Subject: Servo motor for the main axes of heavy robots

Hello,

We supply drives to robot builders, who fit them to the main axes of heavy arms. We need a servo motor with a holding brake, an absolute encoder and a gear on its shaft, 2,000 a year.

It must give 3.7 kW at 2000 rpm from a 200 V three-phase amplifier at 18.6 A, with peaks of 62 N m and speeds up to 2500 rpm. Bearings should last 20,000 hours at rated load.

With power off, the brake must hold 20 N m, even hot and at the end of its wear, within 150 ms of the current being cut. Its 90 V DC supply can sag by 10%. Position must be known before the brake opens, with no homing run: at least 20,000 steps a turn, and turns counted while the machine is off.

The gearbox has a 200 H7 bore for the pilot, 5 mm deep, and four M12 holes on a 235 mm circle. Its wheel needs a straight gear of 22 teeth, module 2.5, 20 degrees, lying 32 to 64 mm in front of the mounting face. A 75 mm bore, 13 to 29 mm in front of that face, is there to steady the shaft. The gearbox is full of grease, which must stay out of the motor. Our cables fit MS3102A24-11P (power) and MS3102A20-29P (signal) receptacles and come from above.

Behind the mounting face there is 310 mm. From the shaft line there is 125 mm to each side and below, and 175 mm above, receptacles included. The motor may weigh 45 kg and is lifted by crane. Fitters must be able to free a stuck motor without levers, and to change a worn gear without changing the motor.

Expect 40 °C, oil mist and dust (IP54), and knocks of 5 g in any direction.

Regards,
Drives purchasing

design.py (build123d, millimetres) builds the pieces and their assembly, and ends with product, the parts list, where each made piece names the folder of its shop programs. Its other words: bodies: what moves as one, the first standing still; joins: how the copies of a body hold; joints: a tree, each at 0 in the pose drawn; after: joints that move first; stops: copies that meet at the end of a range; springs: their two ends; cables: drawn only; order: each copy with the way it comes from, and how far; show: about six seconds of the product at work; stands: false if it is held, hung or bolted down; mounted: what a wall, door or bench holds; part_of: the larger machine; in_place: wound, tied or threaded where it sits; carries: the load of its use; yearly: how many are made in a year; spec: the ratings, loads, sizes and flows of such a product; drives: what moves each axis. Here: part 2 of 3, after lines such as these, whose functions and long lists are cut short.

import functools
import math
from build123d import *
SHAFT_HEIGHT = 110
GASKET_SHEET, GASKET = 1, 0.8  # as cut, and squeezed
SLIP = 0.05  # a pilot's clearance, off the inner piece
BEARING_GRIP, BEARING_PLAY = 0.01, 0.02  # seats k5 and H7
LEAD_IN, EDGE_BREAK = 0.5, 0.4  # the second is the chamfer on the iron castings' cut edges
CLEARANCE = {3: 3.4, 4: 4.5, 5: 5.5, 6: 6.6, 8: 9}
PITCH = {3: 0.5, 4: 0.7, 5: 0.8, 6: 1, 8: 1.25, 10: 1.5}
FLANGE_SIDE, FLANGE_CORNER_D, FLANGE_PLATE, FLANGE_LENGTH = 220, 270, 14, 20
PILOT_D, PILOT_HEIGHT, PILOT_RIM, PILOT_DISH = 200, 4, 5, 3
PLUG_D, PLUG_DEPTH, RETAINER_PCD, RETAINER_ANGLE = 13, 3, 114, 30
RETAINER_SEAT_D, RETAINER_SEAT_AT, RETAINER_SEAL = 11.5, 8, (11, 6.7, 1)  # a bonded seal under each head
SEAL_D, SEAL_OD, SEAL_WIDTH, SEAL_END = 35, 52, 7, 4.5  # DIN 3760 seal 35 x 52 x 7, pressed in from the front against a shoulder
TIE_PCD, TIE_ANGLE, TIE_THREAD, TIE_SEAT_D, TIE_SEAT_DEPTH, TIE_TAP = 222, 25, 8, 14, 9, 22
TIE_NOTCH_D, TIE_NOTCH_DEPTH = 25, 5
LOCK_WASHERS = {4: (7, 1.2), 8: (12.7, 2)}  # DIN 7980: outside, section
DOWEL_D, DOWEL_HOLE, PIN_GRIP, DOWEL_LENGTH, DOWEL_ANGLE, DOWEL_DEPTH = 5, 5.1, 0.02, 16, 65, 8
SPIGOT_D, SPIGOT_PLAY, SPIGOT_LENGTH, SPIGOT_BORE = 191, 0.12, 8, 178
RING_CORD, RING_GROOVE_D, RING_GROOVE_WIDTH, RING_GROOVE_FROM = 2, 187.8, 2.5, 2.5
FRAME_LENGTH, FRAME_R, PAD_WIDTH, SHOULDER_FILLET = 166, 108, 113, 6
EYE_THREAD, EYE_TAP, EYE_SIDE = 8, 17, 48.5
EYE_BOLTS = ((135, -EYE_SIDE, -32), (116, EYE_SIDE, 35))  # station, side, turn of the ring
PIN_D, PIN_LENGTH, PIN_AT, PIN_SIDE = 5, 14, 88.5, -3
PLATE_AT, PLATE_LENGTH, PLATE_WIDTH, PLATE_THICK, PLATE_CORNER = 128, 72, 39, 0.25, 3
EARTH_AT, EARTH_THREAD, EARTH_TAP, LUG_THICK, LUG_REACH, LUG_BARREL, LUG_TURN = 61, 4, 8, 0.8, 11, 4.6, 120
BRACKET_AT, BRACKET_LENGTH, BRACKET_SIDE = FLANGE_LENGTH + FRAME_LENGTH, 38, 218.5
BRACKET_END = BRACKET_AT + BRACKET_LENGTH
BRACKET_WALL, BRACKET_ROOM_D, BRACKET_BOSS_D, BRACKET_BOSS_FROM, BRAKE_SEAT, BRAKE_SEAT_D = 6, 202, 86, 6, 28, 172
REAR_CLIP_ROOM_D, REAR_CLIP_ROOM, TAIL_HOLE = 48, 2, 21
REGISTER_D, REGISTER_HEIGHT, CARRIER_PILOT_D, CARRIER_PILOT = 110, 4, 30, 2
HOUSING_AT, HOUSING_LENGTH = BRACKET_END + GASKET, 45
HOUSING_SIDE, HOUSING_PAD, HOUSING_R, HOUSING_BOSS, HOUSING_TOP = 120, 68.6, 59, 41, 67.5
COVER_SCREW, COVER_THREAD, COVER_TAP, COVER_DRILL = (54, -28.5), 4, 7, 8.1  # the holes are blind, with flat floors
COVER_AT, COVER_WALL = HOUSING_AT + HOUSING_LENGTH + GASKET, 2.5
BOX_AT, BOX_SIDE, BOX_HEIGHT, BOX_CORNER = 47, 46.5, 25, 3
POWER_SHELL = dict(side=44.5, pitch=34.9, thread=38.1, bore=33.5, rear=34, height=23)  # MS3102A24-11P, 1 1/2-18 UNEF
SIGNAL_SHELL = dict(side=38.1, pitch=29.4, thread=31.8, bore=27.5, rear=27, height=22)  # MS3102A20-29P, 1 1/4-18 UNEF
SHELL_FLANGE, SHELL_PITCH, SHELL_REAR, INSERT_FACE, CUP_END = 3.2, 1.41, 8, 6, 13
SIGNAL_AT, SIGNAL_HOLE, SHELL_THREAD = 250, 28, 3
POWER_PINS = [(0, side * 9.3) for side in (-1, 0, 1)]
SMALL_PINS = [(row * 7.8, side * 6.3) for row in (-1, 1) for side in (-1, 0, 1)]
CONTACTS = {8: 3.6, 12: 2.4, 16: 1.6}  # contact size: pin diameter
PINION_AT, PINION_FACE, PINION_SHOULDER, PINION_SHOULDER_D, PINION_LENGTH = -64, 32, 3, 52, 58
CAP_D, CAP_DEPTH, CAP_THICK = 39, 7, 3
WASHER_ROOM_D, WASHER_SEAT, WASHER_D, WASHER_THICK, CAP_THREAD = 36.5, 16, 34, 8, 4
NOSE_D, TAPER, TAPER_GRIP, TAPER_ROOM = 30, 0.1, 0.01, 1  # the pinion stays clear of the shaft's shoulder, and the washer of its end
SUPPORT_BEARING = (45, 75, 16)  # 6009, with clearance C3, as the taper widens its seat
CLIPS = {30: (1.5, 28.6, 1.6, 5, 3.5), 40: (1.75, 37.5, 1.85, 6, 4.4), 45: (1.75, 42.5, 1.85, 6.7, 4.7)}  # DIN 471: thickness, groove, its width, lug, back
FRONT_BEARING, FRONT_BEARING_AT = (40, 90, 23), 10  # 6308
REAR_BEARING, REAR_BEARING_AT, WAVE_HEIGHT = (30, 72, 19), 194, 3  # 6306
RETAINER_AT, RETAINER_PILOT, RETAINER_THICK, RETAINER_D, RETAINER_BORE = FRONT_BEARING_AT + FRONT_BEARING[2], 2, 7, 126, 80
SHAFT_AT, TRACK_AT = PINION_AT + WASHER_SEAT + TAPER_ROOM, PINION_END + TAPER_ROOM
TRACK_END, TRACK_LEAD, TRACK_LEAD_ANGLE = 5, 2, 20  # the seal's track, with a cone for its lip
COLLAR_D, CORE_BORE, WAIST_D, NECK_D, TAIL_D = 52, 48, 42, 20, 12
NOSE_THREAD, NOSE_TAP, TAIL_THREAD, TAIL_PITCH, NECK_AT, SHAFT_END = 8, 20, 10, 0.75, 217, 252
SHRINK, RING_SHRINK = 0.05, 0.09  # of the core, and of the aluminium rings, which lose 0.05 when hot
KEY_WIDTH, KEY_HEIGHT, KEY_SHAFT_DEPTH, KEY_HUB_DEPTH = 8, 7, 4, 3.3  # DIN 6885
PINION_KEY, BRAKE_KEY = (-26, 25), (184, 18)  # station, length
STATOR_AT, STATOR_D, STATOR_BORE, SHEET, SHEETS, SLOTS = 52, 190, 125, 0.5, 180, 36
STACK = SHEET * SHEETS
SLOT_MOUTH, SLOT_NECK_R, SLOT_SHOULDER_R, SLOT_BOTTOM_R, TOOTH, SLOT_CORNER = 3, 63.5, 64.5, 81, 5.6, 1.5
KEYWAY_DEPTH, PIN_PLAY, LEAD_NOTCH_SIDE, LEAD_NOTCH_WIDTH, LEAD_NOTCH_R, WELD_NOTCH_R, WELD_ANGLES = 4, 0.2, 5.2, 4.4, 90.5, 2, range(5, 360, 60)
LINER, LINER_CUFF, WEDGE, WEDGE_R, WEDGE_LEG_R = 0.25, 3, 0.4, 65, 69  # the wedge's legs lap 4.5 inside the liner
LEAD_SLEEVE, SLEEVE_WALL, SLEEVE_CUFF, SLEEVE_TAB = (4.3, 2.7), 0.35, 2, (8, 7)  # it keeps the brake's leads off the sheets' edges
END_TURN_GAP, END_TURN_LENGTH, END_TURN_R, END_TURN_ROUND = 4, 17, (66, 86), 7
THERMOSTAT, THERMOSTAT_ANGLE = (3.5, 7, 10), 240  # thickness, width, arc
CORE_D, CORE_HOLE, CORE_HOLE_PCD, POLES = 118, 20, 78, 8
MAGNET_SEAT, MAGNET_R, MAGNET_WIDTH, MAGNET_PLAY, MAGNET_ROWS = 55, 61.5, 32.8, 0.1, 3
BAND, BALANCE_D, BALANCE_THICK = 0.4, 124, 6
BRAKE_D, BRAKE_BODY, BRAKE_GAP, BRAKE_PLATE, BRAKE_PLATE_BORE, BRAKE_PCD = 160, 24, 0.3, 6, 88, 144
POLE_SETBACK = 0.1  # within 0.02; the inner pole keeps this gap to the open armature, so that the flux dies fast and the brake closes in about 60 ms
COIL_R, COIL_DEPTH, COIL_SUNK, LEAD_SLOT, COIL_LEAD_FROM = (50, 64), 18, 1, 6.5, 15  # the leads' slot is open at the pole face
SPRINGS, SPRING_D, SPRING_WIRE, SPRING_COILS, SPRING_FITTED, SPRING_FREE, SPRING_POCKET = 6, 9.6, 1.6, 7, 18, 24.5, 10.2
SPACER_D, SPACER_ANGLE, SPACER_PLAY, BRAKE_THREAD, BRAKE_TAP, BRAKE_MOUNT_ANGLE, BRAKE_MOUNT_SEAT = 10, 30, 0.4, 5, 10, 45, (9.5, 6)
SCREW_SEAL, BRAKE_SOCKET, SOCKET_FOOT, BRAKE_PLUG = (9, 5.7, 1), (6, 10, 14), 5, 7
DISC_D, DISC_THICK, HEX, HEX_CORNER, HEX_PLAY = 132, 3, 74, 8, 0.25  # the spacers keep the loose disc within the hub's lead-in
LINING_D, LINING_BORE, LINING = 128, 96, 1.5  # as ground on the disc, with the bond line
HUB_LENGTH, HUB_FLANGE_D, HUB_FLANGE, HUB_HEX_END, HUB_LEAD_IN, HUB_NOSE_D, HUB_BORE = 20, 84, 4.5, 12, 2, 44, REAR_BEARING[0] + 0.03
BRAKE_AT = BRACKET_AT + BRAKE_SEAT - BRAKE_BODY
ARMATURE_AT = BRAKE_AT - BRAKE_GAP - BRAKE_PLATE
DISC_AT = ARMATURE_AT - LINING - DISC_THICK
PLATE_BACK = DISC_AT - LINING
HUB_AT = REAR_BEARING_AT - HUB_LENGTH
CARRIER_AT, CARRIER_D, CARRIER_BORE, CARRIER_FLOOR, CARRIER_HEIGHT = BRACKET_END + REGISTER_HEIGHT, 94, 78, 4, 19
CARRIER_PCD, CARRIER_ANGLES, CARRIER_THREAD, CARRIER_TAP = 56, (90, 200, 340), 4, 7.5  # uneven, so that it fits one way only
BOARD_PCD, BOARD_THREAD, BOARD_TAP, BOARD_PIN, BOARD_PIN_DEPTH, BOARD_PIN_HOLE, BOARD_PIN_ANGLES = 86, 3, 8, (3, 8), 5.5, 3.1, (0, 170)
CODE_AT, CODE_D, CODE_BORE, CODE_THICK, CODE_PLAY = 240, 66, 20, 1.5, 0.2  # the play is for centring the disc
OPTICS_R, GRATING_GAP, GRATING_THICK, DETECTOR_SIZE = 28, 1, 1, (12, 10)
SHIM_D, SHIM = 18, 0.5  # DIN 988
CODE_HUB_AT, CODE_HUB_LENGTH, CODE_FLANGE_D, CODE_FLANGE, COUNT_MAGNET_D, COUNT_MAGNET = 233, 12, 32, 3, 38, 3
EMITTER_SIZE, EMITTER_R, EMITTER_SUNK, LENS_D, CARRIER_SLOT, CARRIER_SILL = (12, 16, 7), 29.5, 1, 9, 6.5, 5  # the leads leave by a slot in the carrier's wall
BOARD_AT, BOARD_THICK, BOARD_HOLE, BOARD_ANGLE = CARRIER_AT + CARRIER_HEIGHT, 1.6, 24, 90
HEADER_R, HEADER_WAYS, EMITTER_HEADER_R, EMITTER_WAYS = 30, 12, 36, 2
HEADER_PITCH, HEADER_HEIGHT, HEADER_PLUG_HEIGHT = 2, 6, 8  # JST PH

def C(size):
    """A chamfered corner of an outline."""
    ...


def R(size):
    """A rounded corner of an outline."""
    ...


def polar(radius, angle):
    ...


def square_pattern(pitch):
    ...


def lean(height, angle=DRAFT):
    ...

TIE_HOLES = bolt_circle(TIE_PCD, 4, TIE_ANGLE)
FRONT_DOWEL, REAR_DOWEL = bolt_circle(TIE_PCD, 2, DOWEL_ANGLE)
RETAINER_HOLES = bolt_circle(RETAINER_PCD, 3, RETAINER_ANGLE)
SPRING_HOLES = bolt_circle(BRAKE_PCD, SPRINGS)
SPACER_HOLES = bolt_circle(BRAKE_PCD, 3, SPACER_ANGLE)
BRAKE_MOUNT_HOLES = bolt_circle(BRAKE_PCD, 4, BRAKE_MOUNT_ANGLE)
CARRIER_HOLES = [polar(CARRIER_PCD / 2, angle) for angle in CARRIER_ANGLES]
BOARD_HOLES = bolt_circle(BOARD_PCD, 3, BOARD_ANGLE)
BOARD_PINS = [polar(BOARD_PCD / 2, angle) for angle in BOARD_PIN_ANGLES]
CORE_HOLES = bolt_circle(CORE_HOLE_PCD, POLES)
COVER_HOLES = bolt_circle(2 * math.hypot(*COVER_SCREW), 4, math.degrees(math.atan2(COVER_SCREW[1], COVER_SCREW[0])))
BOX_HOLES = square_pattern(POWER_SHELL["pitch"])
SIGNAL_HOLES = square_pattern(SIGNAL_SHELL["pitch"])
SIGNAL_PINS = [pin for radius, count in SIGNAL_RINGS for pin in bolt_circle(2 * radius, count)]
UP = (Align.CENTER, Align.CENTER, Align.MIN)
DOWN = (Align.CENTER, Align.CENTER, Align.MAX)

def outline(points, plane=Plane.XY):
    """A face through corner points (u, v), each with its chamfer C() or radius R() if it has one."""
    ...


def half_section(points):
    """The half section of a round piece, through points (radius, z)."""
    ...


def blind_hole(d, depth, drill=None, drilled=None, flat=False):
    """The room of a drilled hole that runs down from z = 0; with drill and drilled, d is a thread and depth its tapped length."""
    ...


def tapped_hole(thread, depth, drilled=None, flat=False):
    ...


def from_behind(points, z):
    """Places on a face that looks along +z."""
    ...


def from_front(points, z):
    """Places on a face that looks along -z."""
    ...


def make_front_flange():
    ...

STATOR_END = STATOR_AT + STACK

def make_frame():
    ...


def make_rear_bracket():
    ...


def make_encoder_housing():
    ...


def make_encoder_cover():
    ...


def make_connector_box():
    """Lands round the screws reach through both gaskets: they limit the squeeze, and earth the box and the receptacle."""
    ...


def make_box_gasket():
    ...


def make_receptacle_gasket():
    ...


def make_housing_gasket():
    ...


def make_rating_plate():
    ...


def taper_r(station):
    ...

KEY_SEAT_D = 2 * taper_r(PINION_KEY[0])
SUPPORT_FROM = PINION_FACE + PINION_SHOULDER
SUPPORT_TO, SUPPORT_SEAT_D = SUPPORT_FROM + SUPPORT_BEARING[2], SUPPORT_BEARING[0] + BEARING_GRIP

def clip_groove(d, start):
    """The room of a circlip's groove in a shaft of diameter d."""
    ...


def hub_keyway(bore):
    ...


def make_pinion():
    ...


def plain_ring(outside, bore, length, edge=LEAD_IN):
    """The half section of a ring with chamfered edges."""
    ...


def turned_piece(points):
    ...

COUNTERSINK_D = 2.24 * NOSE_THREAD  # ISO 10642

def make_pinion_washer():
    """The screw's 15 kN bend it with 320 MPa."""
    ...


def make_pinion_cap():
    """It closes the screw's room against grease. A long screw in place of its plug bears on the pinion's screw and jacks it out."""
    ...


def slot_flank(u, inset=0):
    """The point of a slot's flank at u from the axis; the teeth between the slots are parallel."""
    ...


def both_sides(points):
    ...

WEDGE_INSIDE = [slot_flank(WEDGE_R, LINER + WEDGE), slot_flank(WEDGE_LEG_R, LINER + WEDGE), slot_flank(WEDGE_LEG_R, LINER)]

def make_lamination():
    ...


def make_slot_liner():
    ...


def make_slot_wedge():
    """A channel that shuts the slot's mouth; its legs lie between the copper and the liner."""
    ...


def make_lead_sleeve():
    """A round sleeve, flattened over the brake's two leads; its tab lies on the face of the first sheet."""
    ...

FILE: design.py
def make_winding():
    """The coil sides in the slots, and the two laced bundles of end turns."""
    inner, outer = END_TURN_R
    reach = END_TURN_GAP + END_TURN_LENGTH / 2
    with BuildPart() as winding:
        with BuildSketch(Plane.XY.offset(-reach)):
            with PolarLocations(0, SLOTS):
                add(outline(both_sides([*WEDGE_INSIDE, (*slot_flank(SLOT_BOTTOM_R - LINER, LINER), R(SLOT_CORNER - LINER))])))
        extrude(amount=STACK + 2 * reach, dir=(0, 0, 1))
        with BuildSketch(Plane.XZ):
            with Locations(((inner + outer) / 2, -reach), ((inner + outer) / 2, STACK + reach)):
                RectangleRounded(outer - inner, END_TURN_LENGTH, END_TURN_ROUND)
        revolve(axis=Axis.Z)
    return winding.part


# ---------------------------------------------------------------- Rotor

CORE_FROM, CORE_TO = STATOR_AT - BALANCE_THICK, STATOR_END + BALANCE_THICK
CODE_HUB_END = CODE_HUB_AT + CODE_HUB_LENGTH
# diameter and last station of each step of the shaft
SHAFT_STEPS = [(SEAL_D, TRACK_END), (FRONT_BEARING[0] + BEARING_GRIP, RETAINER_AT), (COLLAR_D, CORE_FROM), (CORE_BORE + SHRINK, CORE_TO), (WAIST_D, HUB_AT),
               (REAR_BEARING[0] + BEARING_GRIP, NECK_AT), (NECK_D, CODE_HUB_AT - SHIM), (TAIL_D - 0.02, CODE_HUB_END - 2), (TAIL_THREAD, SHAFT_END)]
SHAFT_NOSE = [(taper_r(SHAFT_AT) + TAPER_GRIP / 2, SHAFT_AT, C(LEAD_IN)), (taper_r(TRACK_AT) + TAPER_GRIP / 2, TRACK_AT),
              (SEAL_D / 2 - lean(TRACK_LEAD, TRACK_LEAD_ANGLE), TRACK_AT), (SEAL_D / 2, TRACK_AT + TRACK_LEAD)]
FRONT_GROOVE_AT, REAR_GROOVE_AT = FRONT_BEARING_AT - CLIPS[FRONT_BEARING[0]][2], REAR_BEARING_AT + REAR_BEARING[2]
RELIEF_D, RELIEF_LENGTH = TAIL_THREAD - 1.2, 1.6
CENTRE_HOLE_D = 3


def stepped(steps, start):
    """The outside of a stepped shaft, with a lead-in on each step."""
    points = []
    for (d, end), before, after in zip(steps, [(0, start), *steps], [*steps[1:], (0, 0)]):
        points += [(d / 2, before[1], *[C(LEAD_IN)] * (d > before[0])), (d / 2, end, *[C(LEAD_IN)] * (d > after[0]))]
    return points


SHAFT_OUTSIDE = [*SHAFT_NOSE, *stepped(SHAFT_STEPS, TRACK_AT)[1:]]


def make_shaft():
    """Drawn at its stations."""
    relief = SHAFT_STEPS[-2][1]
    with BuildPart() as shaft:
        revolve(half_section([(0, SHAFT_AT), *SHAFT_OUTSIDE, (CENTRE_HOLE_D / 2, SHAFT_END), (0, SHAFT_END - CENTRE_HOLE_D * 0.866)]), axis=Axis.Z)
        revolve(clip_groove(FRONT_BEARING[0], FRONT_GROOVE_AT), axis=Axis.Z, mode=Mode.SUBTRACT)
        revolve(clip_groove(REAR_BEARING[0], REAR_GROOVE_AT), axis=Axis.Z, mode=Mode.SUBTRACT)
        revolve(half_section([(RELIEF_D / 2, relief), (TAIL_D, relief), (TAIL_D, relief + RELIEF_LENGTH), (RELIEF_D / 2, relief + RELIEF_LENGTH)]), axis=Axis.Z, mode=Mode.SUBTRACT)
        for d, (station, length) in ((KEY_SEAT_D, PINION_KEY), (REAR_BEARING[0], BRAKE_KEY)):
            with BuildSketch(Plane.YZ.offset(d / 2 - KEY_SHAFT_DEPTH)):
                with Locations((0, station)):
                    SlotOverall(length, KEY_WIDTH, rotation=90)
            extrude(amount=KEY_HEIGHT, mode=Mode.SUBTRACT)
        with Locations(*from_front([(0, 0)], SHAFT_AT)):
            add(tapped_hole(NOSE_THREAD, NOSE_TAP), mode=Mode.SUBTRACT)
    return shaft.part


CORE_SECTION = plain_ring(CORE_D, CORE_BORE, STACK)
BALANCE_BORE = CORE_BORE + SHRINK - RING_SHRINK
BALANCE_SECTION = plain_ring(BALANCE_D, BALANCE_BORE, BALANCE_THICK)
RETAINER_SECTION = [((FRONT_BEARING[1] - SLIP) / 2, 0, C(LEAD_IN)), ((FRONT_BEARING[1] - SLIP) / 2, RETAINER_PILOT), (RETAINER_D / 2, RETAINER_PILOT, C(LEAD_IN)),
                    (RETAINER_D / 2, RETAINER_PILOT + RETAINER_THICK, C(LEAD_IN)), (RETAINER_BORE / 2, RETAINER_PILOT + RETAINER_THICK, C(LEAD_IN)), (RETAINER_BORE / 2, 0, C(LEAD_IN))]


def make_rotor_core():
    with BuildPart() as core:
        revolve(half_section(CORE_SECTION), axis=Axis.Z)
        with Locations(*from_behind(CORE_HOLES, STACK)):
            Hole(CORE_HOLE / 2)
        with PolarLocations(MAGNET_SEAT, POLES):
            Box(CORE_D / 2, MAGNET_WIDTH + MAGNET_PLAY, STACK, align=(Align.MIN, Align.CENTER, Align.MIN), mode=Mode.SUBTRACT)
    return core.part


def make_balance_ring():
    return turned_piece(BALANCE_SECTION)


def make_bearing_retainer():
    with BuildPart() as retainer:
        revolve(half_section(RETAINER_SECTION), axis=Axis.Z)
        with Locations(*RETAINER_HOLES):
            Hole(6 / 2)
    return retainer.part


def arc_piece(inner, thick, length, arc):
    """A piece of a ring, centred on +x."""
    with BuildPart() as piece:
        section = half_section([(inner, 0), (inner + thick, 0), (inner + thick, length), (inner, length)])
        revolve(section.rotate(Axis.Z, -arc / 2), axis=Axis.Z, revolution_arc=arc)
    return piece.part


def make_magnet():
    with BuildPart() as magnet:
        with BuildSketch() as loaf:
            Circle(MAGNET_R)
            with Locations((MAGNET_SEAT, 0)):
                Rectangle(MAGNET_R, MAGNET_WIDTH, align=(Align.MIN, Align.CENTER), mode=Mode.INTERSECT)
            chamfer(loaf.vertices().group_by(Axis.X)[0], LEAD_IN)
        extrude(amount=STACK / MAGNET_ROWS - MAGNET_PLAY)
    return magnet.part


def tube(outside, bore, length):
    with BuildPart() as piece:
        Cylinder(outside / 2, length, align=UP)
        Hole(bore / 2)
    return piece.part


def make_magnet_band():
    return tube(2 * (MAGNET_R + BAND), 2 * MAGNET_R, STACK)


# ---------------------------------------------------------------- Brake

BRAKE_EDGE = 1
BRAKE_SECTION = plain_ring(BRAKE_D, BRACKET_BOSS_D, BRAKE_BODY, BRAKE_EDGE)
POCKET_DEPTH = SPRING_FITTED - BRAKE_GAP
SPACER_LENGTH = BRAKE_AT - PLATE_BACK
SPACER_SECTION = [(SPACER_D / 2, 0, C(0.3)), (SPACER_D / 2, SPACER_LENGTH, C(0.3)), (CLEARANCE[BRAKE_THREAD] / 2, SPACER_LENGTH), (CLEARANCE[BRAKE_THREAD] / 2, 0)]
HUB_SECTION = [(HUB_FLANGE_D / 2, 0, C(LEAD_IN)), (HUB_FLANGE_D / 2, HUB_HEX_END), (HUB_NOSE_D / 2, HUB_HEX_END), (HUB_NOSE_D / 2, HUB_LENGTH, C(2)),
               (HUB_BORE / 2, HUB_LENGTH, C(LEAD_IN)), (HUB_BORE / 2, 0, C(1))]


def hexagon(flats, corner):
    return [(*polar(flats / math.sqrt(3), angle), R(corner)) for angle in range(0, 360, 60)]


HUB_HEXAGON, DISC_HEXAGON = hexagon(HEX - HEX_PLAY, HEX_CORNER), hexagon(HEX, HEX_CORNER)


def make_brake_body():
    with BuildPart() as body:
        revolve(half_section(BRAKE_SECTION), axis=Axis.Z)
        Cylinder(sum(COIL_R) / 2, POLE_SETBACK, align=UP, mode=Mode.SUBTRACT)
        with BuildSketch():
            Circle(COIL_R[1])
            Circle(COIL_R[0], mode=Mode.SUBTRACT)
        extrude(amount=COIL_DEPTH, mode=Mode.SUBTRACT)
        with Locations(*SPRING_HOLES):
            Cylinder(SPRING_POCKET / 2, POCKET_DEPTH, align=UP, mode=Mode.SUBTRACT)
        with Locations(*from_front(SPACER_HOLES, 0), *from_behind(BRAKE_MOUNT_HOLES, BRAKE_BODY)):
            add(tapped_hole(BRAKE_THREAD, BRAKE_TAP), mode=Mode.SUBTRACT)
        with Locations((0, sum(COIL_R) / 2)):
            Box(LEAD_SLOT, BRAKE_D / 2, COIL_DEPTH, align=(Align.CENTER, Align.MIN, Align.MIN), mode=Mode.SUBTRACT)
    return body.part


def make_brake_armature():
    """It slides on the three spacers, which take the braking torque."""
    with BuildPart() as armature:
        with BuildSketch():
            Circle(BRAKE_D / 2)
            Circle(BRAKE_PLATE_BORE / 2, mode=Mode.SUBTRACT)
            with PolarLocations(BRAKE_PCD / 2 + SPACER_D / 2, 3, SPACER_ANGLE):
                SlotCenterToCenter(SPACER_D, SPACER_D + SPACER_PLAY, mode=Mode.SUBTRACT)
        extrude(amount=BRAKE_PLATE)
    return armature.part


def make_brake_plate():
    with BuildPart() as plate:
        Cylinder(BRAKE_D / 2, BRAKE_PLATE, align=UP)
        Hole(BRAKE_PLATE_BORE / 2)
        with Locations(*SPACER_HOLES):
            Hole(CLEARANCE[BRAKE_THREAD] / 2)
    return plate.part


def make_friction_disc():
    """The carrier of the two linings; it is not magnetic, so the coil does not pull it against the open armature."""
    with BuildPart() as disc:
        with BuildSketch():
            Circle(DISC_D / 2)
            add(outline(DISC_HEXAGON), mode=Mode.SUBTRACT)
        extrude(amount=DISC_THICK)
    return disc.part


def make_brake_hub():
    """Its hexagon is wider than the rear bearing, so that the closed brake passes over that; the flange stops the disc."""
    with BuildPart() as hub:
        extrude(outline(HUB_HEXAGON), amount=HUB_LENGTH)
        Cylinder(HUB_FLANGE_D / 2, HUB_FLANGE, align=UP)
        revolve(half_section(HUB_SECTION), axis=Axis.Z, mode=Mode.INTERSECT)
        lead_in = [edge for edge in hub.edges().filter_by_position(Axis.Z, HUB_HEX_END, HUB_HEX_END) if math.hypot((edge @ 0).X, (edge @ 0).Y) > HUB_NOSE_D / 2 + 1]
        chamfer(lead_in, HUB_LEAD_IN)
        extrude(hub_keyway(REAR_BEARING[0]), amount=HUB_LENGTH, mode=Mode.SUBTRACT)
    return hub.part


def make_brake_spacer():
    return turned_piece(SPACER_SECTION)


def make_brake_spring():
    return tube(SPRING_D, SPRING_D - 2 * SPRING_WIRE, SPRING_FITTED)


def make_brake_coil():
    return tube(2 * COIL_R[1] - 0.2, 2 * COIL_R[0] + 0.2, COIL_DEPTH - COIL_SUNK)


# ---------------------------------------------------------------- Encoder

CARRIER_SECTION = [((CARRIER_PILOT_D - SLIP) / 2, -CARRIER_PILOT, C(LEAD_IN)), ((CARRIER_PILOT_D - SLIP) / 2, 0), (CARRIER_D / 2, 0, C(LEAD_IN)), (CARRIER_D / 2, CARRIER_HEIGHT, C(LEAD_IN)),
                   (CARRIER_BORE / 2, CARRIER_HEIGHT, C(LEAD_IN)), (CARRIER_BORE / 2, CARRIER_FLOOR), (TAIL_HOLE / 2, CARRIER_FLOOR), (TAIL_HOLE / 2, -CARRIER_PILOT)]
CODE_SEAT = CODE_AT - CODE_HUB_AT
CODE_HUB_SECTION = [(NECK_D / 2, 0, C(LEAD_IN)), (NECK_D / 2, CODE_SEAT - CODE_FLANGE), (CODE_FLANGE_D / 2, CODE_SEAT - CODE_FLANGE, C(LEAD_IN)), (CODE_FLANGE_D / 2, CODE_SEAT, C(LEAD_IN)),
                    ((CODE_BORE - CODE_PLAY) / 2, CODE_SEAT), ((CODE_BORE - CODE_PLAY) / 2, CODE_HUB_LENGTH, C(LEAD_IN)), (TAIL_D / 2, CODE_HUB_LENGTH), (TAIL_D / 2, 0, C(LEAD_IN))]
EMITTER_POCKET = (EMITTER_SIZE[0] + 0.1, EMITTER_SIZE[1] + 0.1, 2)
GRATING_AT = CODE_AT + CODE_THICK + GRATING_GAP


def make_optics_carrier():
    with BuildPart() as carrier:
        revolve(half_section(CARRIER_SECTION), axis=Axis.Z)
        with Locations(*CARRIER_HOLES):
            Hole(CLEARANCE[CARRIER_THREAD] / 2)
        with Locations(*from_behind(BOARD_HOLES, CARRIER_HEIGHT)):
            add(tapped_hole(BOARD_THREAD, BOARD_TAP), mode=Mode.SUBTRACT)
        with Locations(*from_behind(BOARD_PINS, CARRIER_HEIGHT)):
            add(blind_hole(BOARD_PIN[0] - PIN_GRIP, BOARD_PIN_DEPTH + 1), mode=Mode.SUBTRACT)
        with Locations((0, 0, CARRIER_SILL)):
            Box(CARRIER_SLOT, CARRIER_D, CARRIER_HEIGHT, align=(Align.CENTER, Align.MAX, Align.MIN), mode=Mode.SUBTRACT)
        with BuildSketch(Pos(0, -EMITTER_R, CARRIER_FLOOR)):
            RectangleRounded(*EMITTER_POCKET)
        extrude(amount=-EMITTER_SUNK, mode=Mode.SUBTRACT)
    return carrier.part


def make_code_hub():
    return turned_piece(CODE_HUB_SECTION)


def make_encoder_board():
    with BuildPart() as board:
        with BuildSketch():
            Circle(CARRIER_D / 2)
            Circle(BOARD_HOLE / 2, mode=Mode.SUBTRACT)
            with Locations(*BOARD_HOLES):
                Circle((BOARD_THREAD + 0.2) / 2, mode=Mode.SUBTRACT)
            with Locations(*BOARD_PINS):
                Circle(BOARD_PIN_HOLE / 2, mode=Mode.SUBTRACT)
        extrude(amount=BOARD_THICK)
    return board.part


def make_emitter():
    """An LED behind a collimating lens that covers all the tracks."""
    width, length, height = EMITTER_SIZE
    with BuildPart() as emitter:
        with BuildSketch():
            RectangleRounded(width, length, EMITTER_POCKET[2])
        extrude(amount=height)
        with Locations((0, EMITTER_R - OPTICS_R, height)):
            Cone(LENS_D / 2, LENS_D / 4, 0.8, align=UP)
    return emitter.part


def block(width, length, height):
    with BuildPart() as piece:
        Box(width, length, height, align=UP)
    return piece.part


HEADER_ROOM, HEADER_FLOOR, PLUG_GRIP = 3.3, 1.5, 0.06


def header_span(ways):
    return (ways - 1) * HEADER_PITCH


def make_header(ways):
    span = header_span(ways)
    with BuildPart() as header:
        Box(span + 3.9, 4.5, HEADER_HEIGHT, align=UP)
        with BuildSketch(Plane.XY.offset(HEADER_FLOOR)):
            Rectangle(span + 2.8, HEADER_ROOM)
            with Locations((0, HEADER_ROOM / 2)):  # the key's slot
                Rectangle(span - 1, 2)
        extrude(amount=HEADER_HEIGHT, mode=Mode.SUBTRACT)
    return header.part


def make_header_plug(ways):
    span = header_span(ways)
    with BuildPart() as plug:
        with BuildSketch():
            Rectangle(span + 2.8 + PLUG_GRIP, HEADER_ROOM + PLUG_GRIP)
            with Locations((0, HEADER_ROOM / 2)):
                Rectangle(span - 1, 1.2)
        extrude(amount=HEADER_PLUG_HEIGHT - HEADER_FLOOR)
    return plug.part


# ---------------------------------------------------------------- Standard parts

def make_cap_screw(d, length):
    """ISO 4762."""
    head, key = {3: (5.5, 2.5), 4: (7, 3), 5: (8.5, 4), 6: (10, 5), 8: (13, 6)}[d]
    with BuildPart() as screw:
        revolve(half_section([(0, -length), (d / 2, -length, C(0.6 * min(PITCH[d], 1))), (d / 2, 0), (head / 2, 0), (head / 2, d, C(d / 12)), (0, d)]), axis=Axis.Z)
        with BuildSketch(Plane.XY.offset(d)):
            RegularPolygon(key / 2, 6, major_radius=False)
        extrude(amount=-0.55 * d, mode=Mode.SUBTRACT)
    return screw.part


def socket_screw(section, key, depth):
    with BuildPart() as screw:
        revolve(half_section(section), axis=Axis.Z)
        with BuildSketch():
            RegularPolygon(key / 2, 6, major_radius=False)
        extrude(amount=-depth, mode=Mode.SUBTRACT)
    return screw.part


def make_pinion_screw(length):
    """ISO 10642 M8."""
    r, head = NOSE_THREAD / 2, COUNTERSINK_D / 2
    return socket_screw([(0, -length), (r, -length, C(0.8)), (r, r - head), (head, 0), (0, 0)], 5, 3.5)


def make_cap_plug(length):
    """ISO 4026 M4."""
    return socket_screw([(0, -length), (CAP_THREAD / 2, -length, C(0.48)), (CAP_THREAD / 2, 0), (0, 0)], 2, 1.5)


def make_pan_screw(d, length):
    """ISO 7045."""
    head, height = {3: (5.6, 2.4), 4: (8, 3.1)}[d]
    with BuildPart() as screw:
        revolve(half_section([(0, -length), (d / 2, -length, C(0.12 * d)), (d / 2, 0), (head / 2, 0), (head / 2, height, R(0.55 * height)), (0, height)]), axis=Axis.Z)
        with BuildSketch(Plane.XY.offset(height)):
            Rectangle(d, d / 4)
            Rectangle(d / 4, d)
        extrude(amount=-0.55 * height, mode=Mode.SUBTRACT)
    return screw.part


def make_spring_washer(thread):
    """DIN 7980, pressed flat."""
    outside, section = LOCK_WASHERS[thread]
    with BuildPart() as washer:
        Cylinder(outside / 2, section, align=UP)
        Hole(outside / 2 - section)
        with Locations(Location((outside / 2, 0, section / 2), (30, 0, 0))):
            Box(outside / 2, 0.12 * section + 0.1, 4 * section, mode=Mode.SUBTRACT)
    return washer.part


def make_eye_bolt():
    """JIS B 1168 M8: ring 32.6 x 20, collar 16, shank 15."""
    with BuildPart() as bolt:
        revolve(half_section([(0, -15), (EYE_THREAD / 2, -15, C(0.75)), (EYE_THREAD / 2, 0), (8, 0), (8, 5, R(2)), (3, 7.3), (0, 7.3)]), axis=Axis.Z)
        with Locations(Location((0, 0, 17.5), (90, 0, 0))):
            Torus((32.6 + 20) / 4, 6.3 / 2)
    return bolt.part


def make_circlip(d):
    """DIN 471, sprung into its groove."""
    thick, groove, _, lug, back = CLIPS[d]
    inner, gap, wide = groove / 2, 0.13 * d, 0.12 * d
    across = (gap + wide) / 2
    with BuildPart() as ring:
        with BuildSketch():
            with Locations((0, 0.2 * back)):
                Circle(inner + 0.8 * back)
            with Locations((-across, -0.6 * inner), (across, -0.6 * inner)):
                Rectangle(wide, inner + lug, align=(Align.CENTER, Align.MAX))
            Circle(inner + lug, mode=Mode.INTERSECT)
            Circle(inner, mode=Mode.SUBTRACT)
            Rectangle(gap, inner + 2 * lug, align=(Align.CENTER, Align.MAX), mode=Mode.SUBTRACT)
            down = math.sqrt((inner + 0.58 * lug) ** 2 - across**2)
            with Locations((-across, -down), (across, -down)):
                Circle(0.2 * lug, mode=Mode.SUBTRACT)
        extrude(amount=thick)
    return ring.part

def bearing_sections(bore, outside, width):
    """The inner ring, and the outer ring with its shields, of a deep groove ball bearing; and the section of its row of balls, which is drawn as a ring"""
    r, room = bore / 2, (outside - bore) / 2
    split, lip, edge = r + 0.3 * room, r + 0.8 * room, 0.06 * room
    inner = [(r, 0, C(edge)), (split, 0), (split, width), (r, width, C(edge))]
    shield = [(lip, 0), (lip, 1), (lip - 1, 1), (lip - 1.6, 0.4), (split + 1.5, 0.4), (split + 0.8, 1), (split, 1)]
    outer = [(r + room, width, C(edge)), (r + room, 0, C(edge)), *shield, *[(u, width - v) for u, v in shield[::-1]]]
    return inner, outer, (r + room / 2, width / 2, 0.3 * room)


def bearing_ring(section, balls, mode):
    pitch_r, height, ball_r = balls
    with BuildPart() as ring:
        revolve(half_section(section), axis=Axis.Z)
        with Locations((0, 0, height)):
            Torus(pitch_r, ball_r, mode=mode)
    return ring.part


def make_inner_ring(size):
    inner, _, balls = bearing_sections(*size)
    return bearing_ring(inner, balls, Mode.SUBTRACT)


def make_outer_ring(size):
    _, outer, balls = bearing_sections(*size)
    return bearing_ring(outer, balls, Mode.ADD)


def make_support_bearing():
    with BuildPart() as bearing:
        for section in bearing_sections(*SUPPORT_BEARING)[:2]:
            revolve(half_section(section), axis=Axis.Z)
    return bearing.part


def make_face_plug():
    r = (PLUG_D + 0.3) / 2  # its thin skirt springs into the counterbore
    return turned_piece([(0, 0), (r, 0, C(0.3)), (r, PLUG_DEPTH, C(0.3)), (r - 1, PLUG_DEPTH), (r - 1, 1), (0, 1)])


def collared(r, top, bottom):
    """The side of an insert or a contact, with the collar that retains it."""
    return [(r, top), (r, -2), (r + 0.4, -2), (r + 0.4, -4), (r, -4), (r, bottom)]


def make_receptacle_shell(side, pitch, thread, bore, rear, height):
    """Box-mounting receptacle; the coupling thread's crests are drawn as rings."""
    r, first = thread / 2, SHELL_FLANGE + 3
    turns = int((height - first - 1) / SHELL_PITCH)
    crests = [(r - depth, first + (k + part) * SHELL_PITCH) for k in range(turns) for depth, part in ((0.75, 0), (0, 0.42), (0, 0.58))]
    with BuildPart() as shell:
        with BuildSketch():
            RectangleRounded(side, side, 4)
            Circle(bore / 2, mode=Mode.SUBTRACT)
            with Locations(*square_pattern(pitch)):
                Circle(CLEARANCE[SHELL_THREAD] / 2, mode=Mode.SUBTRACT)
        extrude(amount=SHELL_FLANGE)
        revolve(half_section([*collared(rear / 2 - 2, INSERT_FACE, -SHELL_REAR), (rear / 2, -SHELL_REAR, C(LEAD_IN)), (rear / 2, 0), (r - 0.75, 0), *crests, (r - 0.75, first + turns * SHELL_PITCH),
                              (r - 0.75, height, C(0.4)), (bore / 2, height, C(0.3)), (bore / 2, INSERT_FACE)]), axis=Axis.Z)
        with Locations((bore / 2, 0, INSERT_FACE)):  # the polarising key
            Box(2.6, 2.4, height - INSERT_FACE - 1.5, align=UP)
    return shell.part


def make_receptacle_insert(rear, contacts):
    with BuildPart() as insert:
        revolve(half_section([(0, INSERT_FACE), *collared(rear / 2 - 2, INSERT_FACE, -SHELL_REAR), (0, -SHELL_REAR)]), axis=Axis.Z)
        for d, places in contacts:
            cavity = make_contact(d, INSERT_FACE + 5)
            with Locations(*places):
                add(cavity, mode=Mode.SUBTRACT)
    return insert.part


def make_contact(d, tip):
    """A pin contact with its solder cup."""
    return turned_piece([(0, tip), (d / 2, tip, R(0.45 * d)), (d / 2, INSERT_FACE), *collared(d / 2 + 0.5, INSERT_FACE, -CUP_END), (0, -CUP_END)])


def make_earth_lug():
    """A ring terminal; its barrel lies along +x."""
    with BuildPart() as lug:
        with BuildSketch():
            Circle(3.8)
            Rectangle(LUG_REACH / 2, 4, align=(Align.MIN, Align.CENTER))
            Circle(4.3 / 2, mode=Mode.SUBTRACT)
        extrude(amount=LUG_THICK)
        with Locations(Location((LUG_REACH, 0, LUG_BARREL / 2), (0, 90, 0))):
            Cylinder(LUG_BARREL / 2, LUG_REACH - 4.5, align=DOWN)
    return lug.part


def plug_nose(grip=0):
    """The keyed section of the brake's plug."""
    thick, width, _ = BRAKE_SOCKET
    x, y = (thick - 2 + grip) / 2, (width - 2 + grip) / 2
    return outline([(x, y, C(1)), (-x, y), (-x, -y), (x, -y, C(1))])


def make_brake_socket():
    """Its foot stands in the slot of the brake's body, and is potted there with the coil's leads."""
    thick = BRAKE_SOCKET[0]
    with BuildPart() as socket:
        Box(*BRAKE_SOCKET, align=DOWN)
        with Locations((-thick / 2, 0, 0)):
            Box(SOCKET_FOOT, LEAD_SLOT - SLIP, COIL_DEPTH - BRAKE_PLUG, align=(Align.MAX, Align.CENTER, Align.MAX))
        extrude(plug_nose(), amount=BRAKE_PLUG, dir=(0, 0, -1), mode=Mode.SUBTRACT)
    return socket.part


def make_brake_plug():
    with BuildPart() as plug:
        Box(BRAKE_SOCKET[0] - 1, BRAKE_SOCKET[1] - 1, BRAKE_PLUG, align=UP)
        extrude(plug_nose(PLUG_GRIP), amount=BRAKE_PLUG, dir=(0, 0, -1))
    return plug.part


def make_pin(d, length):
    """ISO 2338."""
    return turned_piece([(0, 0), (d / 2, 0, C(0.1 * d)), (d / 2, length, C(0.1 * d)), (0, length)])


def make_key(length):
    """DIN 6885 form A."""
    with BuildPart() as key:
        with BuildSketch():
            SlotOverall(length, KEY_WIDTH)
        extrude(amount=KEY_HEIGHT)
        chamfer(key.faces().sort_by(Axis.Z)[0].edges() + key.faces().sort_by(Axis.Z)[-1].edges(), 0.3)
    return key.part


def make_thin_nut():
    """ISO 4035 M10 x 0.75."""
    with BuildPart() as nut:
        with BuildSketch():
            RegularPolygon(16 / 2, 6, major_radius=False)
        extrude(amount=5)
        revolve(half_section([(TAIL_THREAD / 2, 0), (8, 0), (9.3, 1), (9.3, 4), (8, 5), (TAIL_THREAD / 2, 5)]), axis=Axis.Z, mode=Mode.INTERSECT)
    return nut.part


def make_o_ring():
    with BuildPart() as ring:
        Torus((RING_GROOVE_D + SPIGOT_D) / 4, RING_CORD / 2)
    return ring.part


def make_shaft_seal():
    """DIN 3760 type A; its open side, at +z, faces the gearbox's grease."""
    r, room, width = SEAL_D / 2, (SEAL_OD - SEAL_D) / 2, SEAL_WIDTH
    ring = [(0.93, 0), (1, 0.1), (1, 0.9), (0.93, 1), (0.76, 1), (0.72, 0.95), (0.72, 0.28)]
    lip = [(0.3, 0.28), (0.25, 0.42), (0.3, 0.56), (0.3, 0.76), (0.36, 0.8), (0.36, 0.88), (0.3, 0.95), (0.23, 0.95), (0, 0.72), (0.205, 0.28), (0.22, 0)]
    with BuildPart() as seal:
        revolve(half_section([*[(r + a * room, b * width) for a, b in ring], *[(r + a * width, b * width) for a, b in lip]]), axis=Axis.Z)
        with Locations((0, 0, 0.66 * width)):  # the garter spring
            Torus(r + 0.34 * width, 0.07 * width)
    return seal.part


def make_wave_washer():
    """Three waves, at its working height."""
    sheet = 0.8
    wave = (WAVE_HEIGHT - sheet) / 2
    rims = [Edge.make_spline([(*polar(d / 2, a), wave + wave * math.cos(math.radians(3 * a))) for a in range(0, 360, 10)], periodic=True) for d in (62, REAR_BEARING[1] - 0.4)]
    with BuildPart() as washer:
        extrude(Face.make_surface_from_curves(*rims), amount=sheet, dir=(0, 0, 1))
    return washer.part


# ---------------------------------------------------------------- Assembly

def on_axis(station, x=0, y=0, turn=0):
    """The place of a piece whose z points to the rear."""
    return Pos(station, x, SHAFT_HEIGHT + y) * Location(Plane.YZ) * Rot(0, 0, turn)


def reversed_at(station, x=0, y=0):
    """The place of a piece whose z points to the front."""
    return on_axis(station, x, y) * Rot(180, 0, 0)


def in_keyway(station, d):
    """The place of a key in a shaft of diameter d."""
    return Pos(station, d / 2 - KEY_SHAFT_DEPTH, SHAFT_HEIGHT) * Rot(-90, 0, 0)


def upright(station, height, places=((0, 0),)):
    """Places of upright pieces, at a height above the shaft."""
    return [Pos(station + x, y, SHAFT_HEIGHT + height) for x, y in places]


BOX_FOOT = FRAME_R + GASKET
POWER_SEAT, SIGNAL_SEAT = BOX_FOOT + BOX_HEIGHT + GASKET, HOUSING_TOP + GASKET
SQUEEZE = (GASKET_SHEET - GASKET) / 2  # on each face of a gasket
PLATE_FRONT = PLATE_BACK - BRAKE_PLATE
SOCKET_AT, SOCKET_R, MOUNT_SEAT_AT = BRAKE_AT + BRAKE_PLUG, (BRAKE_D + BRAKE_SOCKET[0]) / 2, BRACKET_END - BRAKE_MOUNT_SEAT[1]
WASHER_AT, CAP_AT = PINION_AT + WASHER_SEAT - WASHER_THICK, PINION_AT + CAP_DEPTH - CAP_THICK
BOARD_TOP = BOARD_AT + BOARD_THICK
THERMOSTAT_AT = STATOR_AT - END_TURN_GAP - END_TURN_LENGTH / 2
CLIP_THICK = CLIPS[FRONT_BEARING[0]][0]
GROOVE_MIDDLE = RING_GROOVE_FROM + RING_GROOVE_WIDTH / 2

if __name__ == "__main__":
    lamination, liner, wedge, magnet, balance_ring = make_lamination(), make_slot_liner(), make_slot_wedge(), make_magnet(), make_balance_ring()
    spring, spacer, plug, eye_bolt, o_ring, dowel = make_brake_spring(), make_brake_spacer(), make_face_plug(), make_eye_bolt(), make_o_ring(), make_pin(DOWEL_D, DOWEL_LENGTH)
    box_gasket, housing_gasket, lock_washer = make_box_gasket(), make_housing_gasket(), make_spring_washer(TIE_THREAD)
    screw_seal, retainer_seal, lining, board_pin = tube(*SCREW_SEAL), tube(*RETAINER_SEAL), tube(LINING_D, LINING_BORE, LINING), make_pin(*BOARD_PIN)
    at_socket = reversed_at(SOCKET_AT, 0, SOCKET_R) * Rot(0, 0, -90)
    cap_screw, pan_screw, contact = functools.cache(make_cap_screw), functools.cache(make_pan_screw), functools.cache(make_contact)
    power_insert = make_receptacle_insert(POWER_SHELL["rear"], [(CONTACTS[8], POWER_PINS), (CONTACTS[12], SMALL_PINS)])
    signal_insert = make_receptacle_insert(SIGNAL_SHELL["rear"], [(CONTACTS[16], SIGNAL_PINS)])
    power, signal = upright(BOX_AT, POWER_SEAT)[0], upright(SIGNAL_AT, SIGNAL_SEAT)[0]
    assembly = Compound(children=[
        on_axis(0) * make_front_flange(),  # Front flange-1
        on_axis(FLANGE_LENGTH) * make_frame(),  # Frame-1
        on_axis(BRACKET_AT) * make_rear_bracket(),  # Rear bracket-1
        *[reversed_at(TIE_SEAT_DEPTH, *hole) * cap_screw(TIE_THREAD, 30) for hole in TIE_HOLES],  # Front tie screw
        *[on_axis(BRACKET_END - TIE_NOTCH_DEPTH, *hole) * lock_washer for hole in TIE_HOLES],  # Lock washer
        *[on_axis(BRACKET_END - TIE_NOTCH_DEPTH + LOCK_WASHERS[TIE_THREAD][1], *hole) * cap_screw(TIE_THREAD, 55) for hole in TIE_HOLES],  # Rear tie screw
        on_axis(FLANGE_LENGTH + DOWEL_DEPTH - DOWEL_LENGTH, *FRONT_DOWEL) * dowel,  # Dowel-1
        on_axis(BRACKET_AT - DOWEL_DEPTH, *REAR_DOWEL) * dowel,  # Dowel-2
        *[on_axis(station) * o_ring for station in (FLANGE_LENGTH + GROOVE_MIDDLE, BRACKET_AT - GROOVE_MIDDLE)],  # Spigot seal
        *[Pos(station, side, SHAFT_HEIGHT + FRAME_R) * Rot(0, 0, turn) * eye_bolt for station, side, turn in EYE_BOLTS],  # Eye bolt
        upright(PLATE_AT, FRAME_R)[0] * make_rating_plate(),  # Rating plate-1
        *[on_axis(STATOR_AT + k * SHEET) * lamination for k in range(SHEETS)],  # Lamination
        *[on_axis(STATOR_AT - LINER_CUFF, turn=360 * k / SLOTS) * liner for k in range(SLOTS)],  # Slot liner
        *[on_axis(STATOR_AT - LINER_CUFF, turn=360 * k / SLOTS) * wedge for k in range(SLOTS)],  # Slot wedge
        on_axis(STATOR_AT) * make_winding(),  # Winding-1
        on_axis(THERMOSTAT_AT - THERMOSTAT[1] / 2, turn=THERMOSTAT_ANGLE) * arc_piece(END_TURN_R[1], *THERMOSTAT),  # Thermostat-1
        on_axis(STATOR_AT - SLEEVE_CUFF, LEAD_NOTCH_SIDE, LEAD_NOTCH_R + LEAD_SLEEVE[1] / 2) * make_lead_sleeve(),  # Lead sleeve-1
        upright(PIN_AT, STATOR_D / 2 - KEYWAY_DEPTH + 1, [(0, PIN_SIDE)])[0] * make_pin(PIN_D, PIN_LENGTH),  # Stator pin-1
        on_axis(0) * make_shaft(),  # Shaft-1
        on_axis(STATOR_AT) * make_rotor_core(),  # Rotor core-1
        *[on_axis(station) * balance_ring for station in (CORE_FROM, STATOR_END)],  # Balance ring
        *[on_axis(STATOR_AT + MAGNET_PLAY / 2 + row * STACK / MAGNET_ROWS, turn=360 * k / POLES) * magnet for row in range(MAGNET_ROWS) for k in range(POLES)],  # Magnet
        on_axis(STATOR_AT) * make_magnet_band(),  # Magnet band-1
        on_axis(FRONT_BEARING_AT) * make_inner_ring(FRONT_BEARING),  # Front bearing inner ring-1
        on_axis(FRONT_BEARING_AT) * make_outer_ring(FRONT_BEARING),  # Front bearing outer ring-1
        on_axis(FRONT_BEARING_AT - CLIP_THICK) * make_circlip(FRONT_BEARING[0]),  # Front circlip-1
        on_axis(RETAINER_AT) * make_bearing_retainer(),  # Bearing retainer-1
        *[reversed_at(RETAINER_SEAT_AT, *hole) * retainer_seal for hole in RETAINER_HOLES],  # Retainer seal
        *[reversed_at(RETAINER_SEAT_AT - RETAINER_SEAL[2], *hole) * cap_screw(6, 35) for hole in RETAINER_HOLES],  # Retainer screw
        *[on_axis(-PILOT_DISH, *hole) * plug for hole in RETAINER_HOLES],  # Face plug
        reversed_at(SEAL_END) * make_shaft_seal(),  # Shaft seal-1
        on_axis(REAR_BEARING_AT) * make_inner_ring(REAR_BEARING),  # Rear bearing inner ring-1
        on_axis(REAR_BEARING_AT) * make_outer_ring(REAR_BEARING),  # Rear bearing outer ring-1
        on_axis(REAR_GROOVE_AT) * make_circlip(REAR_BEARING[0]),  # Rear circlip-1
        on_axis(REAR_GROOVE_AT) * make_wave_washer(),  # Wave washer-1
        on_axis(PINION_AT) * make_pinion(),  # Pinion-1
        in_keyway(PINION_KEY[0], KEY_SEAT_D) * make_key(PINION_KEY[1]),  # Pinion key-1
        on_axis(PINION_AT + SUPPORT_FROM) * make_support_bearing(),  # Support bearing-1
        on_axis(PINION_AT + SUPPORT_TO, turn=90) * make_circlip(SUPPORT_BEARING[0]),  # Support circlip-1
        on_axis(WASHER_AT) * make_pinion_washer(),  # Pinion washer-1
        reversed_at(WASHER_AT) * make_pinion_screw(25),  # Pinion screw-1
        on_axis(CAP_AT) * make_pinion_cap(),  # Pinion cap-1
        reversed_at(CAP_AT) * make_cap_plug(4),  # Cap plug-1
        on_axis(HUB_AT) * make_brake_hub(),  # Brake hub-1
        in_keyway(BRAKE_KEY[0], REAR_BEARING[0]) * make_key(BRAKE_KEY[1]),  # Brake key-1
        on_axis(BRAKE_AT) * make_brake_body(),  # Brake body-1
        on_axis(BRAKE_AT + COIL_SUNK) * make_brake_coil(),  # Brake coil-1
        *[on_axis(BRAKE_AT - BRAKE_GAP, *hole) * spring for hole in SPRING_HOLES],  # Brake spring
        on_axis(ARMATURE_AT) * make_brake_armature(),  # Brake armature-1
        on_axis(DISC_AT) * make_friction_disc(),  # Friction disc-1
        *[on_axis(station) * lining for station in (PLATE_BACK, DISC_AT + DISC_THICK)],  # Friction lining
        *[on_axis(PLATE_BACK, *hole) * spacer for hole in SPACER_HOLES],  # Brake spacer
        on_axis(PLATE_FRONT) * make_brake_plate(),  # Brake plate-1
        *[reversed_at(PLATE_FRONT, *hole) * cap_screw(BRAKE_THREAD, 25) for hole in SPACER_HOLES],  # Brake plate screw
        at_socket * make_brake_socket(),  # Brake socket-1
        at_socket * make_brake_plug(),  # Brake plug-1
        *[on_axis(MOUNT_SEAT_AT, *hole) * screw_seal for hole in BRAKE_MOUNT_HOLES],  # Screw seal
        *[on_axis(MOUNT_SEAT_AT + SCREW_SEAL[2], *hole) * cap_screw(BRAKE_THREAD, 12) for hole in BRAKE_MOUNT_HOLES],  # Brake mounting screw
        on_axis(CARRIER_AT) * make_optics_carrier(),  # Optics carrier-1
        *[on_axis(CARRIER_AT + CARRIER_FLOOR, *hole) * cap_screw(CARRIER_THREAD, 10) for hole in CARRIER_HOLES],  # Carrier screw
        on_axis(CARRIER_AT + CARRIER_FLOOR - EMITTER_SUNK, 0, -EMITTER_R) * make_emitter(),  # LED emitter-1
        on_axis(CODE_HUB_AT - SHIM) * tube(SHIM_D, TAIL_D + 0.06, SHIM),  # Code shim-1
        on_axis(CODE_HUB_AT) * make_code_hub(),  # Code hub-1
        on_axis(CODE_AT) * tube(CODE_D, CODE_BORE, CODE_THICK),  # Code disc-1
        on_axis(CODE_AT + CODE_THICK) * tube(COUNT_MAGNET_D, CODE_BORE, COUNT_MAGNET),  # Turn magnet-1
        on_axis(CODE_HUB_END) * make_thin_nut(),  # Code nut-1
        on_axis(GRATING_AT, 0, -OPTICS_R) * block(*DETECTOR_SIZE, GRATING_THICK),  # Fixed grating-1
        on_axis(GRATING_AT + GRATING_THICK, 0, -OPTICS_R) * block(*DETECTOR_SIZE, BOARD_AT - GRATING_AT - GRATING_THICK),  # Photodiode array-1
        *[on_axis(BOARD_AT - BOARD_PIN_DEPTH, *hole) * board_pin for hole in BOARD_PINS],  # Board dowel
        on_axis(BOARD_AT) * make_encoder_board(),  # Encoder board-1
        *[on_axis(BOARD_TOP, *hole) * pan_screw(BOARD_THREAD, 8) for hole in BOARD_HOLES],  # Board screw
        on_axis(BOARD_TOP, 0, HEADER_R) * make_header(HEADER_WAYS),  # Board header-1
        on_axis(BOARD_TOP + HEADER_FLOOR, 0, HEADER_R) * make_header_plug(HEADER_WAYS),  # Board plug-1
        on_axis(BOARD_TOP, 0, -EMITTER_HEADER_R) * make_header(EMITTER_WAYS),  # Emitter header-1
        on_axis(BOARD_TOP + HEADER_FLOOR, 0, -EMITTER_HEADER_R) * make_header_plug(EMITTER_WAYS),  # Emitter plug-1
        *[on_axis(station - GASKET - SQUEEZE) * housing_gasket for station in (HOUSING_AT, COVER_AT)],  # Housing gasket
        on_axis(HOUSING_AT) * make_encoder_housing(),  # Encoder housing-1
        on_axis(COVER_AT) * make_encoder_cover(),  # Encoder cover-1
        *[on_axis(COVER_AT + COVER_WALL, *hole) * cap_screw(COVER_THREAD, 55) for hole in COVER_HOLES],  # Cover screw
        upright(SIGNAL_AT, HOUSING_TOP - SQUEEZE)[0] * make_receptacle_gasket(),  # Receptacle gasket-1
        signal * make_receptacle_shell(**SIGNAL_SHELL),  # Encoder receptacle-1
        signal * signal_insert,  # Encoder insert-1
        *[place * contact(CONTACTS[16], SIGNAL_SHELL["height"] - 3) for place in upright(SIGNAL_AT, SIGNAL_SEAT, SIGNAL_PINS)],  # Signal contact
        *[place * pan_screw(SHELL_THREAD, 10) for place in upright(SIGNAL_AT, SIGNAL_SEAT + SHELL_FLANGE, SIGNAL_HOLES)],  # Receptacle screw
        upright(EARTH_AT, FRAME_R)[0] * Rot(0, 0, LUG_TURN) * make_earth_lug(),  # Earth lug-1
        upright(EARTH_AT, FRAME_R + LUG_THICK)[0] * make_spring_washer(EARTH_THREAD),  # Earth washer-1
        upright(EARTH_AT, FRAME_R + LUG_THICK + LOCK_WASHERS[EARTH_THREAD][1])[0] * cap_screw(EARTH_THREAD, 8),  # Earth screw-1
        *[upright(BOX_AT, height - GASKET - SQUEEZE)[0] * box_gasket for height in (BOX_FOOT, POWER_SEAT)],  # Box gasket
        upright(BOX_AT, BOX_FOOT)[0] * make_connector_box(),  # Connector box-1
        power * make_receptacle_shell(**POWER_SHELL),  # Power receptacle-1
        power * power_insert,  # Power insert-1
        *[place * contact(CONTACTS[8], POWER_SHELL["height"] - 2) for place in upright(BOX_AT, POWER_SEAT, POWER_PINS)],  # Phase contact
        *[place * contact(CONTACTS[12], POWER_SHELL["height"] - 2) for place in upright(BOX_AT, POWER_SEAT, SMALL_PINS)],  # Auxiliary contact
        *[place * pan_screw(SHELL_THREAD, 35) for place in upright(BOX_AT, POWER_SEAT + SHELL_FLANGE, BOX_HOLES)],  # Box screw
    ])


# ---------------------------------------------------------------- Wiring

FRONT, REAR, ABOVE, BELOW, ACROSS = [-1, 0, 0], [1, 0, 0], [0, 0, 1], [0, 0, -1], [0, 1, 0]
POWER_CUPS, SIGNAL_CUPS, POWER_LEAD = POWER_SEAT - CUP_END, SIGNAL_SEAT - CUP_END, 2.9  # 3.5 mm2 in ETFE


def point(station, side=0, height=0):
    return [station, side, SHAFT_HEIGHT + height]


def wire(d, colour, *stops):
    return {"d": d, "finish": f"{colour} plastic", "through": [["stator", point(*place), way] for place, way in stops]}


def power_cup(pin):
    return BOX_AT + pin[0], pin[1], POWER_CUPS


def on_lap(station, radius, angle, way):
    """A stop on a circle round the shaft; way 1 runs toward greater angles."""
    return (station, *polar(radius, angle)), [0, *polar(way, angle + 90)]


def laced_lead(d, colour, pin, radius, angle, *end):
    """From a cup down the frame's window, and round the end turns as far as angle."""
    station, way, bend = BOX_AT + pin[0], (1 if angle > 90 else -1), 3.2 * d
    side = pin[1] - way * bend
    height = math.sqrt((radius + bend) ** 2 - side**2)
    start = math.degrees(math.atan2(height, side))
    lap = [on_lap(station, radius, start + (angle - start) * k / 6, way) for k in range(7)]
    return wire(d, colour, (power_cup(pin), BELOW), ((station, pin[1], height), BELOW), *lap, *end)


def phase_lead(pin, colour, radius, angle):
    way = 1 if angle > 90 else -1
    return laced_lead(POWER_LEAD, colour, pin, radius, angle - 15 * way, on_lap(THERMOSTAT_AT + 1, END_TURN_R[1], angle, way))


def thermostat_lead(pin, radius):
    return laced_lead(1.3, "blue", pin, radius, THERMOSTAT_ANGLE - THERMOSTAT[2] / 2)


def earth_lead(pin):
    """From the lug once round the box to its cup."""
    height, (x, y) = FRAME_R + LUG_BARREL / 2, polar(LUG_REACH, LUG_TURN)
    loop = [((BOX_AT + polar(15, angle)[0], polar(15, angle)[1], height + 0.7), [*polar(1, angle + 90), 0]) for angle in (110, 155, 200)]
    return wire(POWER_LEAD, "green", ((EARTH_AT + x, y, height), [*polar(1, LUG_TURN), 0]), *loop, ((BOX_AT, -13, height + 0.2), [*polar(1, 20), 0.2]), (power_cup(pin), ABOVE))


def brake_lead(pin, offset):
    """From the plug straight along the brake's rim, laced to the rear end turns, through the sleeve in the stack's notch and up the frame's window."""
    side, notch, rise = LEAD_NOTCH_SIDE + offset, LEAD_NOTCH_R + LEAD_SLEEVE[1] / 2, 5.2
    laced, bend = STATOR_END + END_TURN_GAP + END_TURN_LENGTH / 2 + 1, STATOR_AT - SLEEVE_CUFF
    return wire(1.6, "yellow", ((SOCKET_AT - BRAKE_PLUG, offset, SOCKET_R), FRONT), ((PLATE_FRONT, side, SOCKET_R), FRONT), ((laced, side, END_TURN_R[1] + 0.8), FRONT), ((STATOR_END + SLEEVE_CUFF, side, notch), FRONT),
                ((bend, side, notch), FRONT), ((bend - rise, side, notch + rise), ABOVE), ((bend - rise, side, FRAME_R - 2), ABOVE), (power_cup(pin), ABOVE))


def coil_lead(offset):
    """Out of the coil, up the slot to the socket's foot."""
    station = BRAKE_AT + COIL_LEAD_FROM
    return wire(1.6, "yellow", ((station, offset, COIL_R[1] - 0.1), ABOVE), ((station, offset, BRAKE_D / 2 - SOCKET_FOOT), ABOVE))


def signal_lead(way, pin, colour):
    side, top = way * HEADER_PITCH - header_span(HEADER_WAYS) / 2, BOARD_TOP + HEADER_PLUG_HEIGHT
    return wire(1.1, colour, ((top, side, HEADER_R), REAR), ((top + 10, side, HEADER_R + 8), ABOVE), ((SIGNAL_AT + pin[0], pin[1], SIGNAL_CUPS), ABOVE))


def emitter_lead(side, colour):
    """Out through the carrier's slot, along its outside and round the board's edge to the plug."""
    station, top, outside, bend = CARRIER_AT + CARRIER_SILL + 2, BOARD_TOP + HEADER_PLUG_HEIGHT, CARRIER_D / 2 + 3, 4
    loop = (outside - EMITTER_HEADER_R) / 2
    return wire(1, colour, ((station, side, -EMITTER_R - EMITTER_SIZE[1] / 2), BELOW), ((station, side, bend - outside), BELOW), ((station + bend, side, -outside), REAR),
                ((top, side, -outside), REAR), ((top + loop, side, loop - outside), ABOVE), ((top, side, -EMITTER_HEADER_R), FRONT))


WIRED_PINS = sorted(sorted(SIGNAL_PINS, reverse=True)[:HEADER_WAYS], key=lambda pin: pin[1])
SIGNAL_COLOURS = ("red", "black", "orange", "grey", "blue", "white", "yellow", "brown", "green", "violet", "pink", "light blue")


# ---------------------------------------------------------------- Product

def copies(name, count):
    return [f"{name}-{k + 1}" for k in range(count)]


def put(names, way=None, travel=None):
    return {"put": [names] if isinstance(names, str) else names, **({"from": way, "travel": travel} if way else {})}


def made(name, material, finish, **more):
    return {name: {"folder": name.lower().replace(" ", "_"), "material": material, "finish": finish, **more}}


def bought(name, what, material, finish, grams, **more):
    return {name: {"bought": what, "material": material, "finish": finish, "grams": grams, **more}}


def standard(name, what, finish="blackened steel"):
    return {name: {"bought": what, "finish": finish}}


PAINT = "#1e1d20 paint"
FRONT_UNIT, REAR_UNIT = "ball bearing 6308-2RZ, 40 x 90 x 23", "ball bearing 6306-2RZ, 30 x 72 x 19"
POWER_UNIT, SIGNAL_UNIT = "circular receptacle MS3102A24-11P, 9 pins, 46 A, 500 V", "circular receptacle MS3102A20-29P, 17 pins, 13 A"
READ_HEAD = "absolute encoder photodiode array with its grating: 10 Gray-code tracks, differential sine and cosine, light control, 15 bits by SPI and as A, B, Z; 5 V, 125 C"
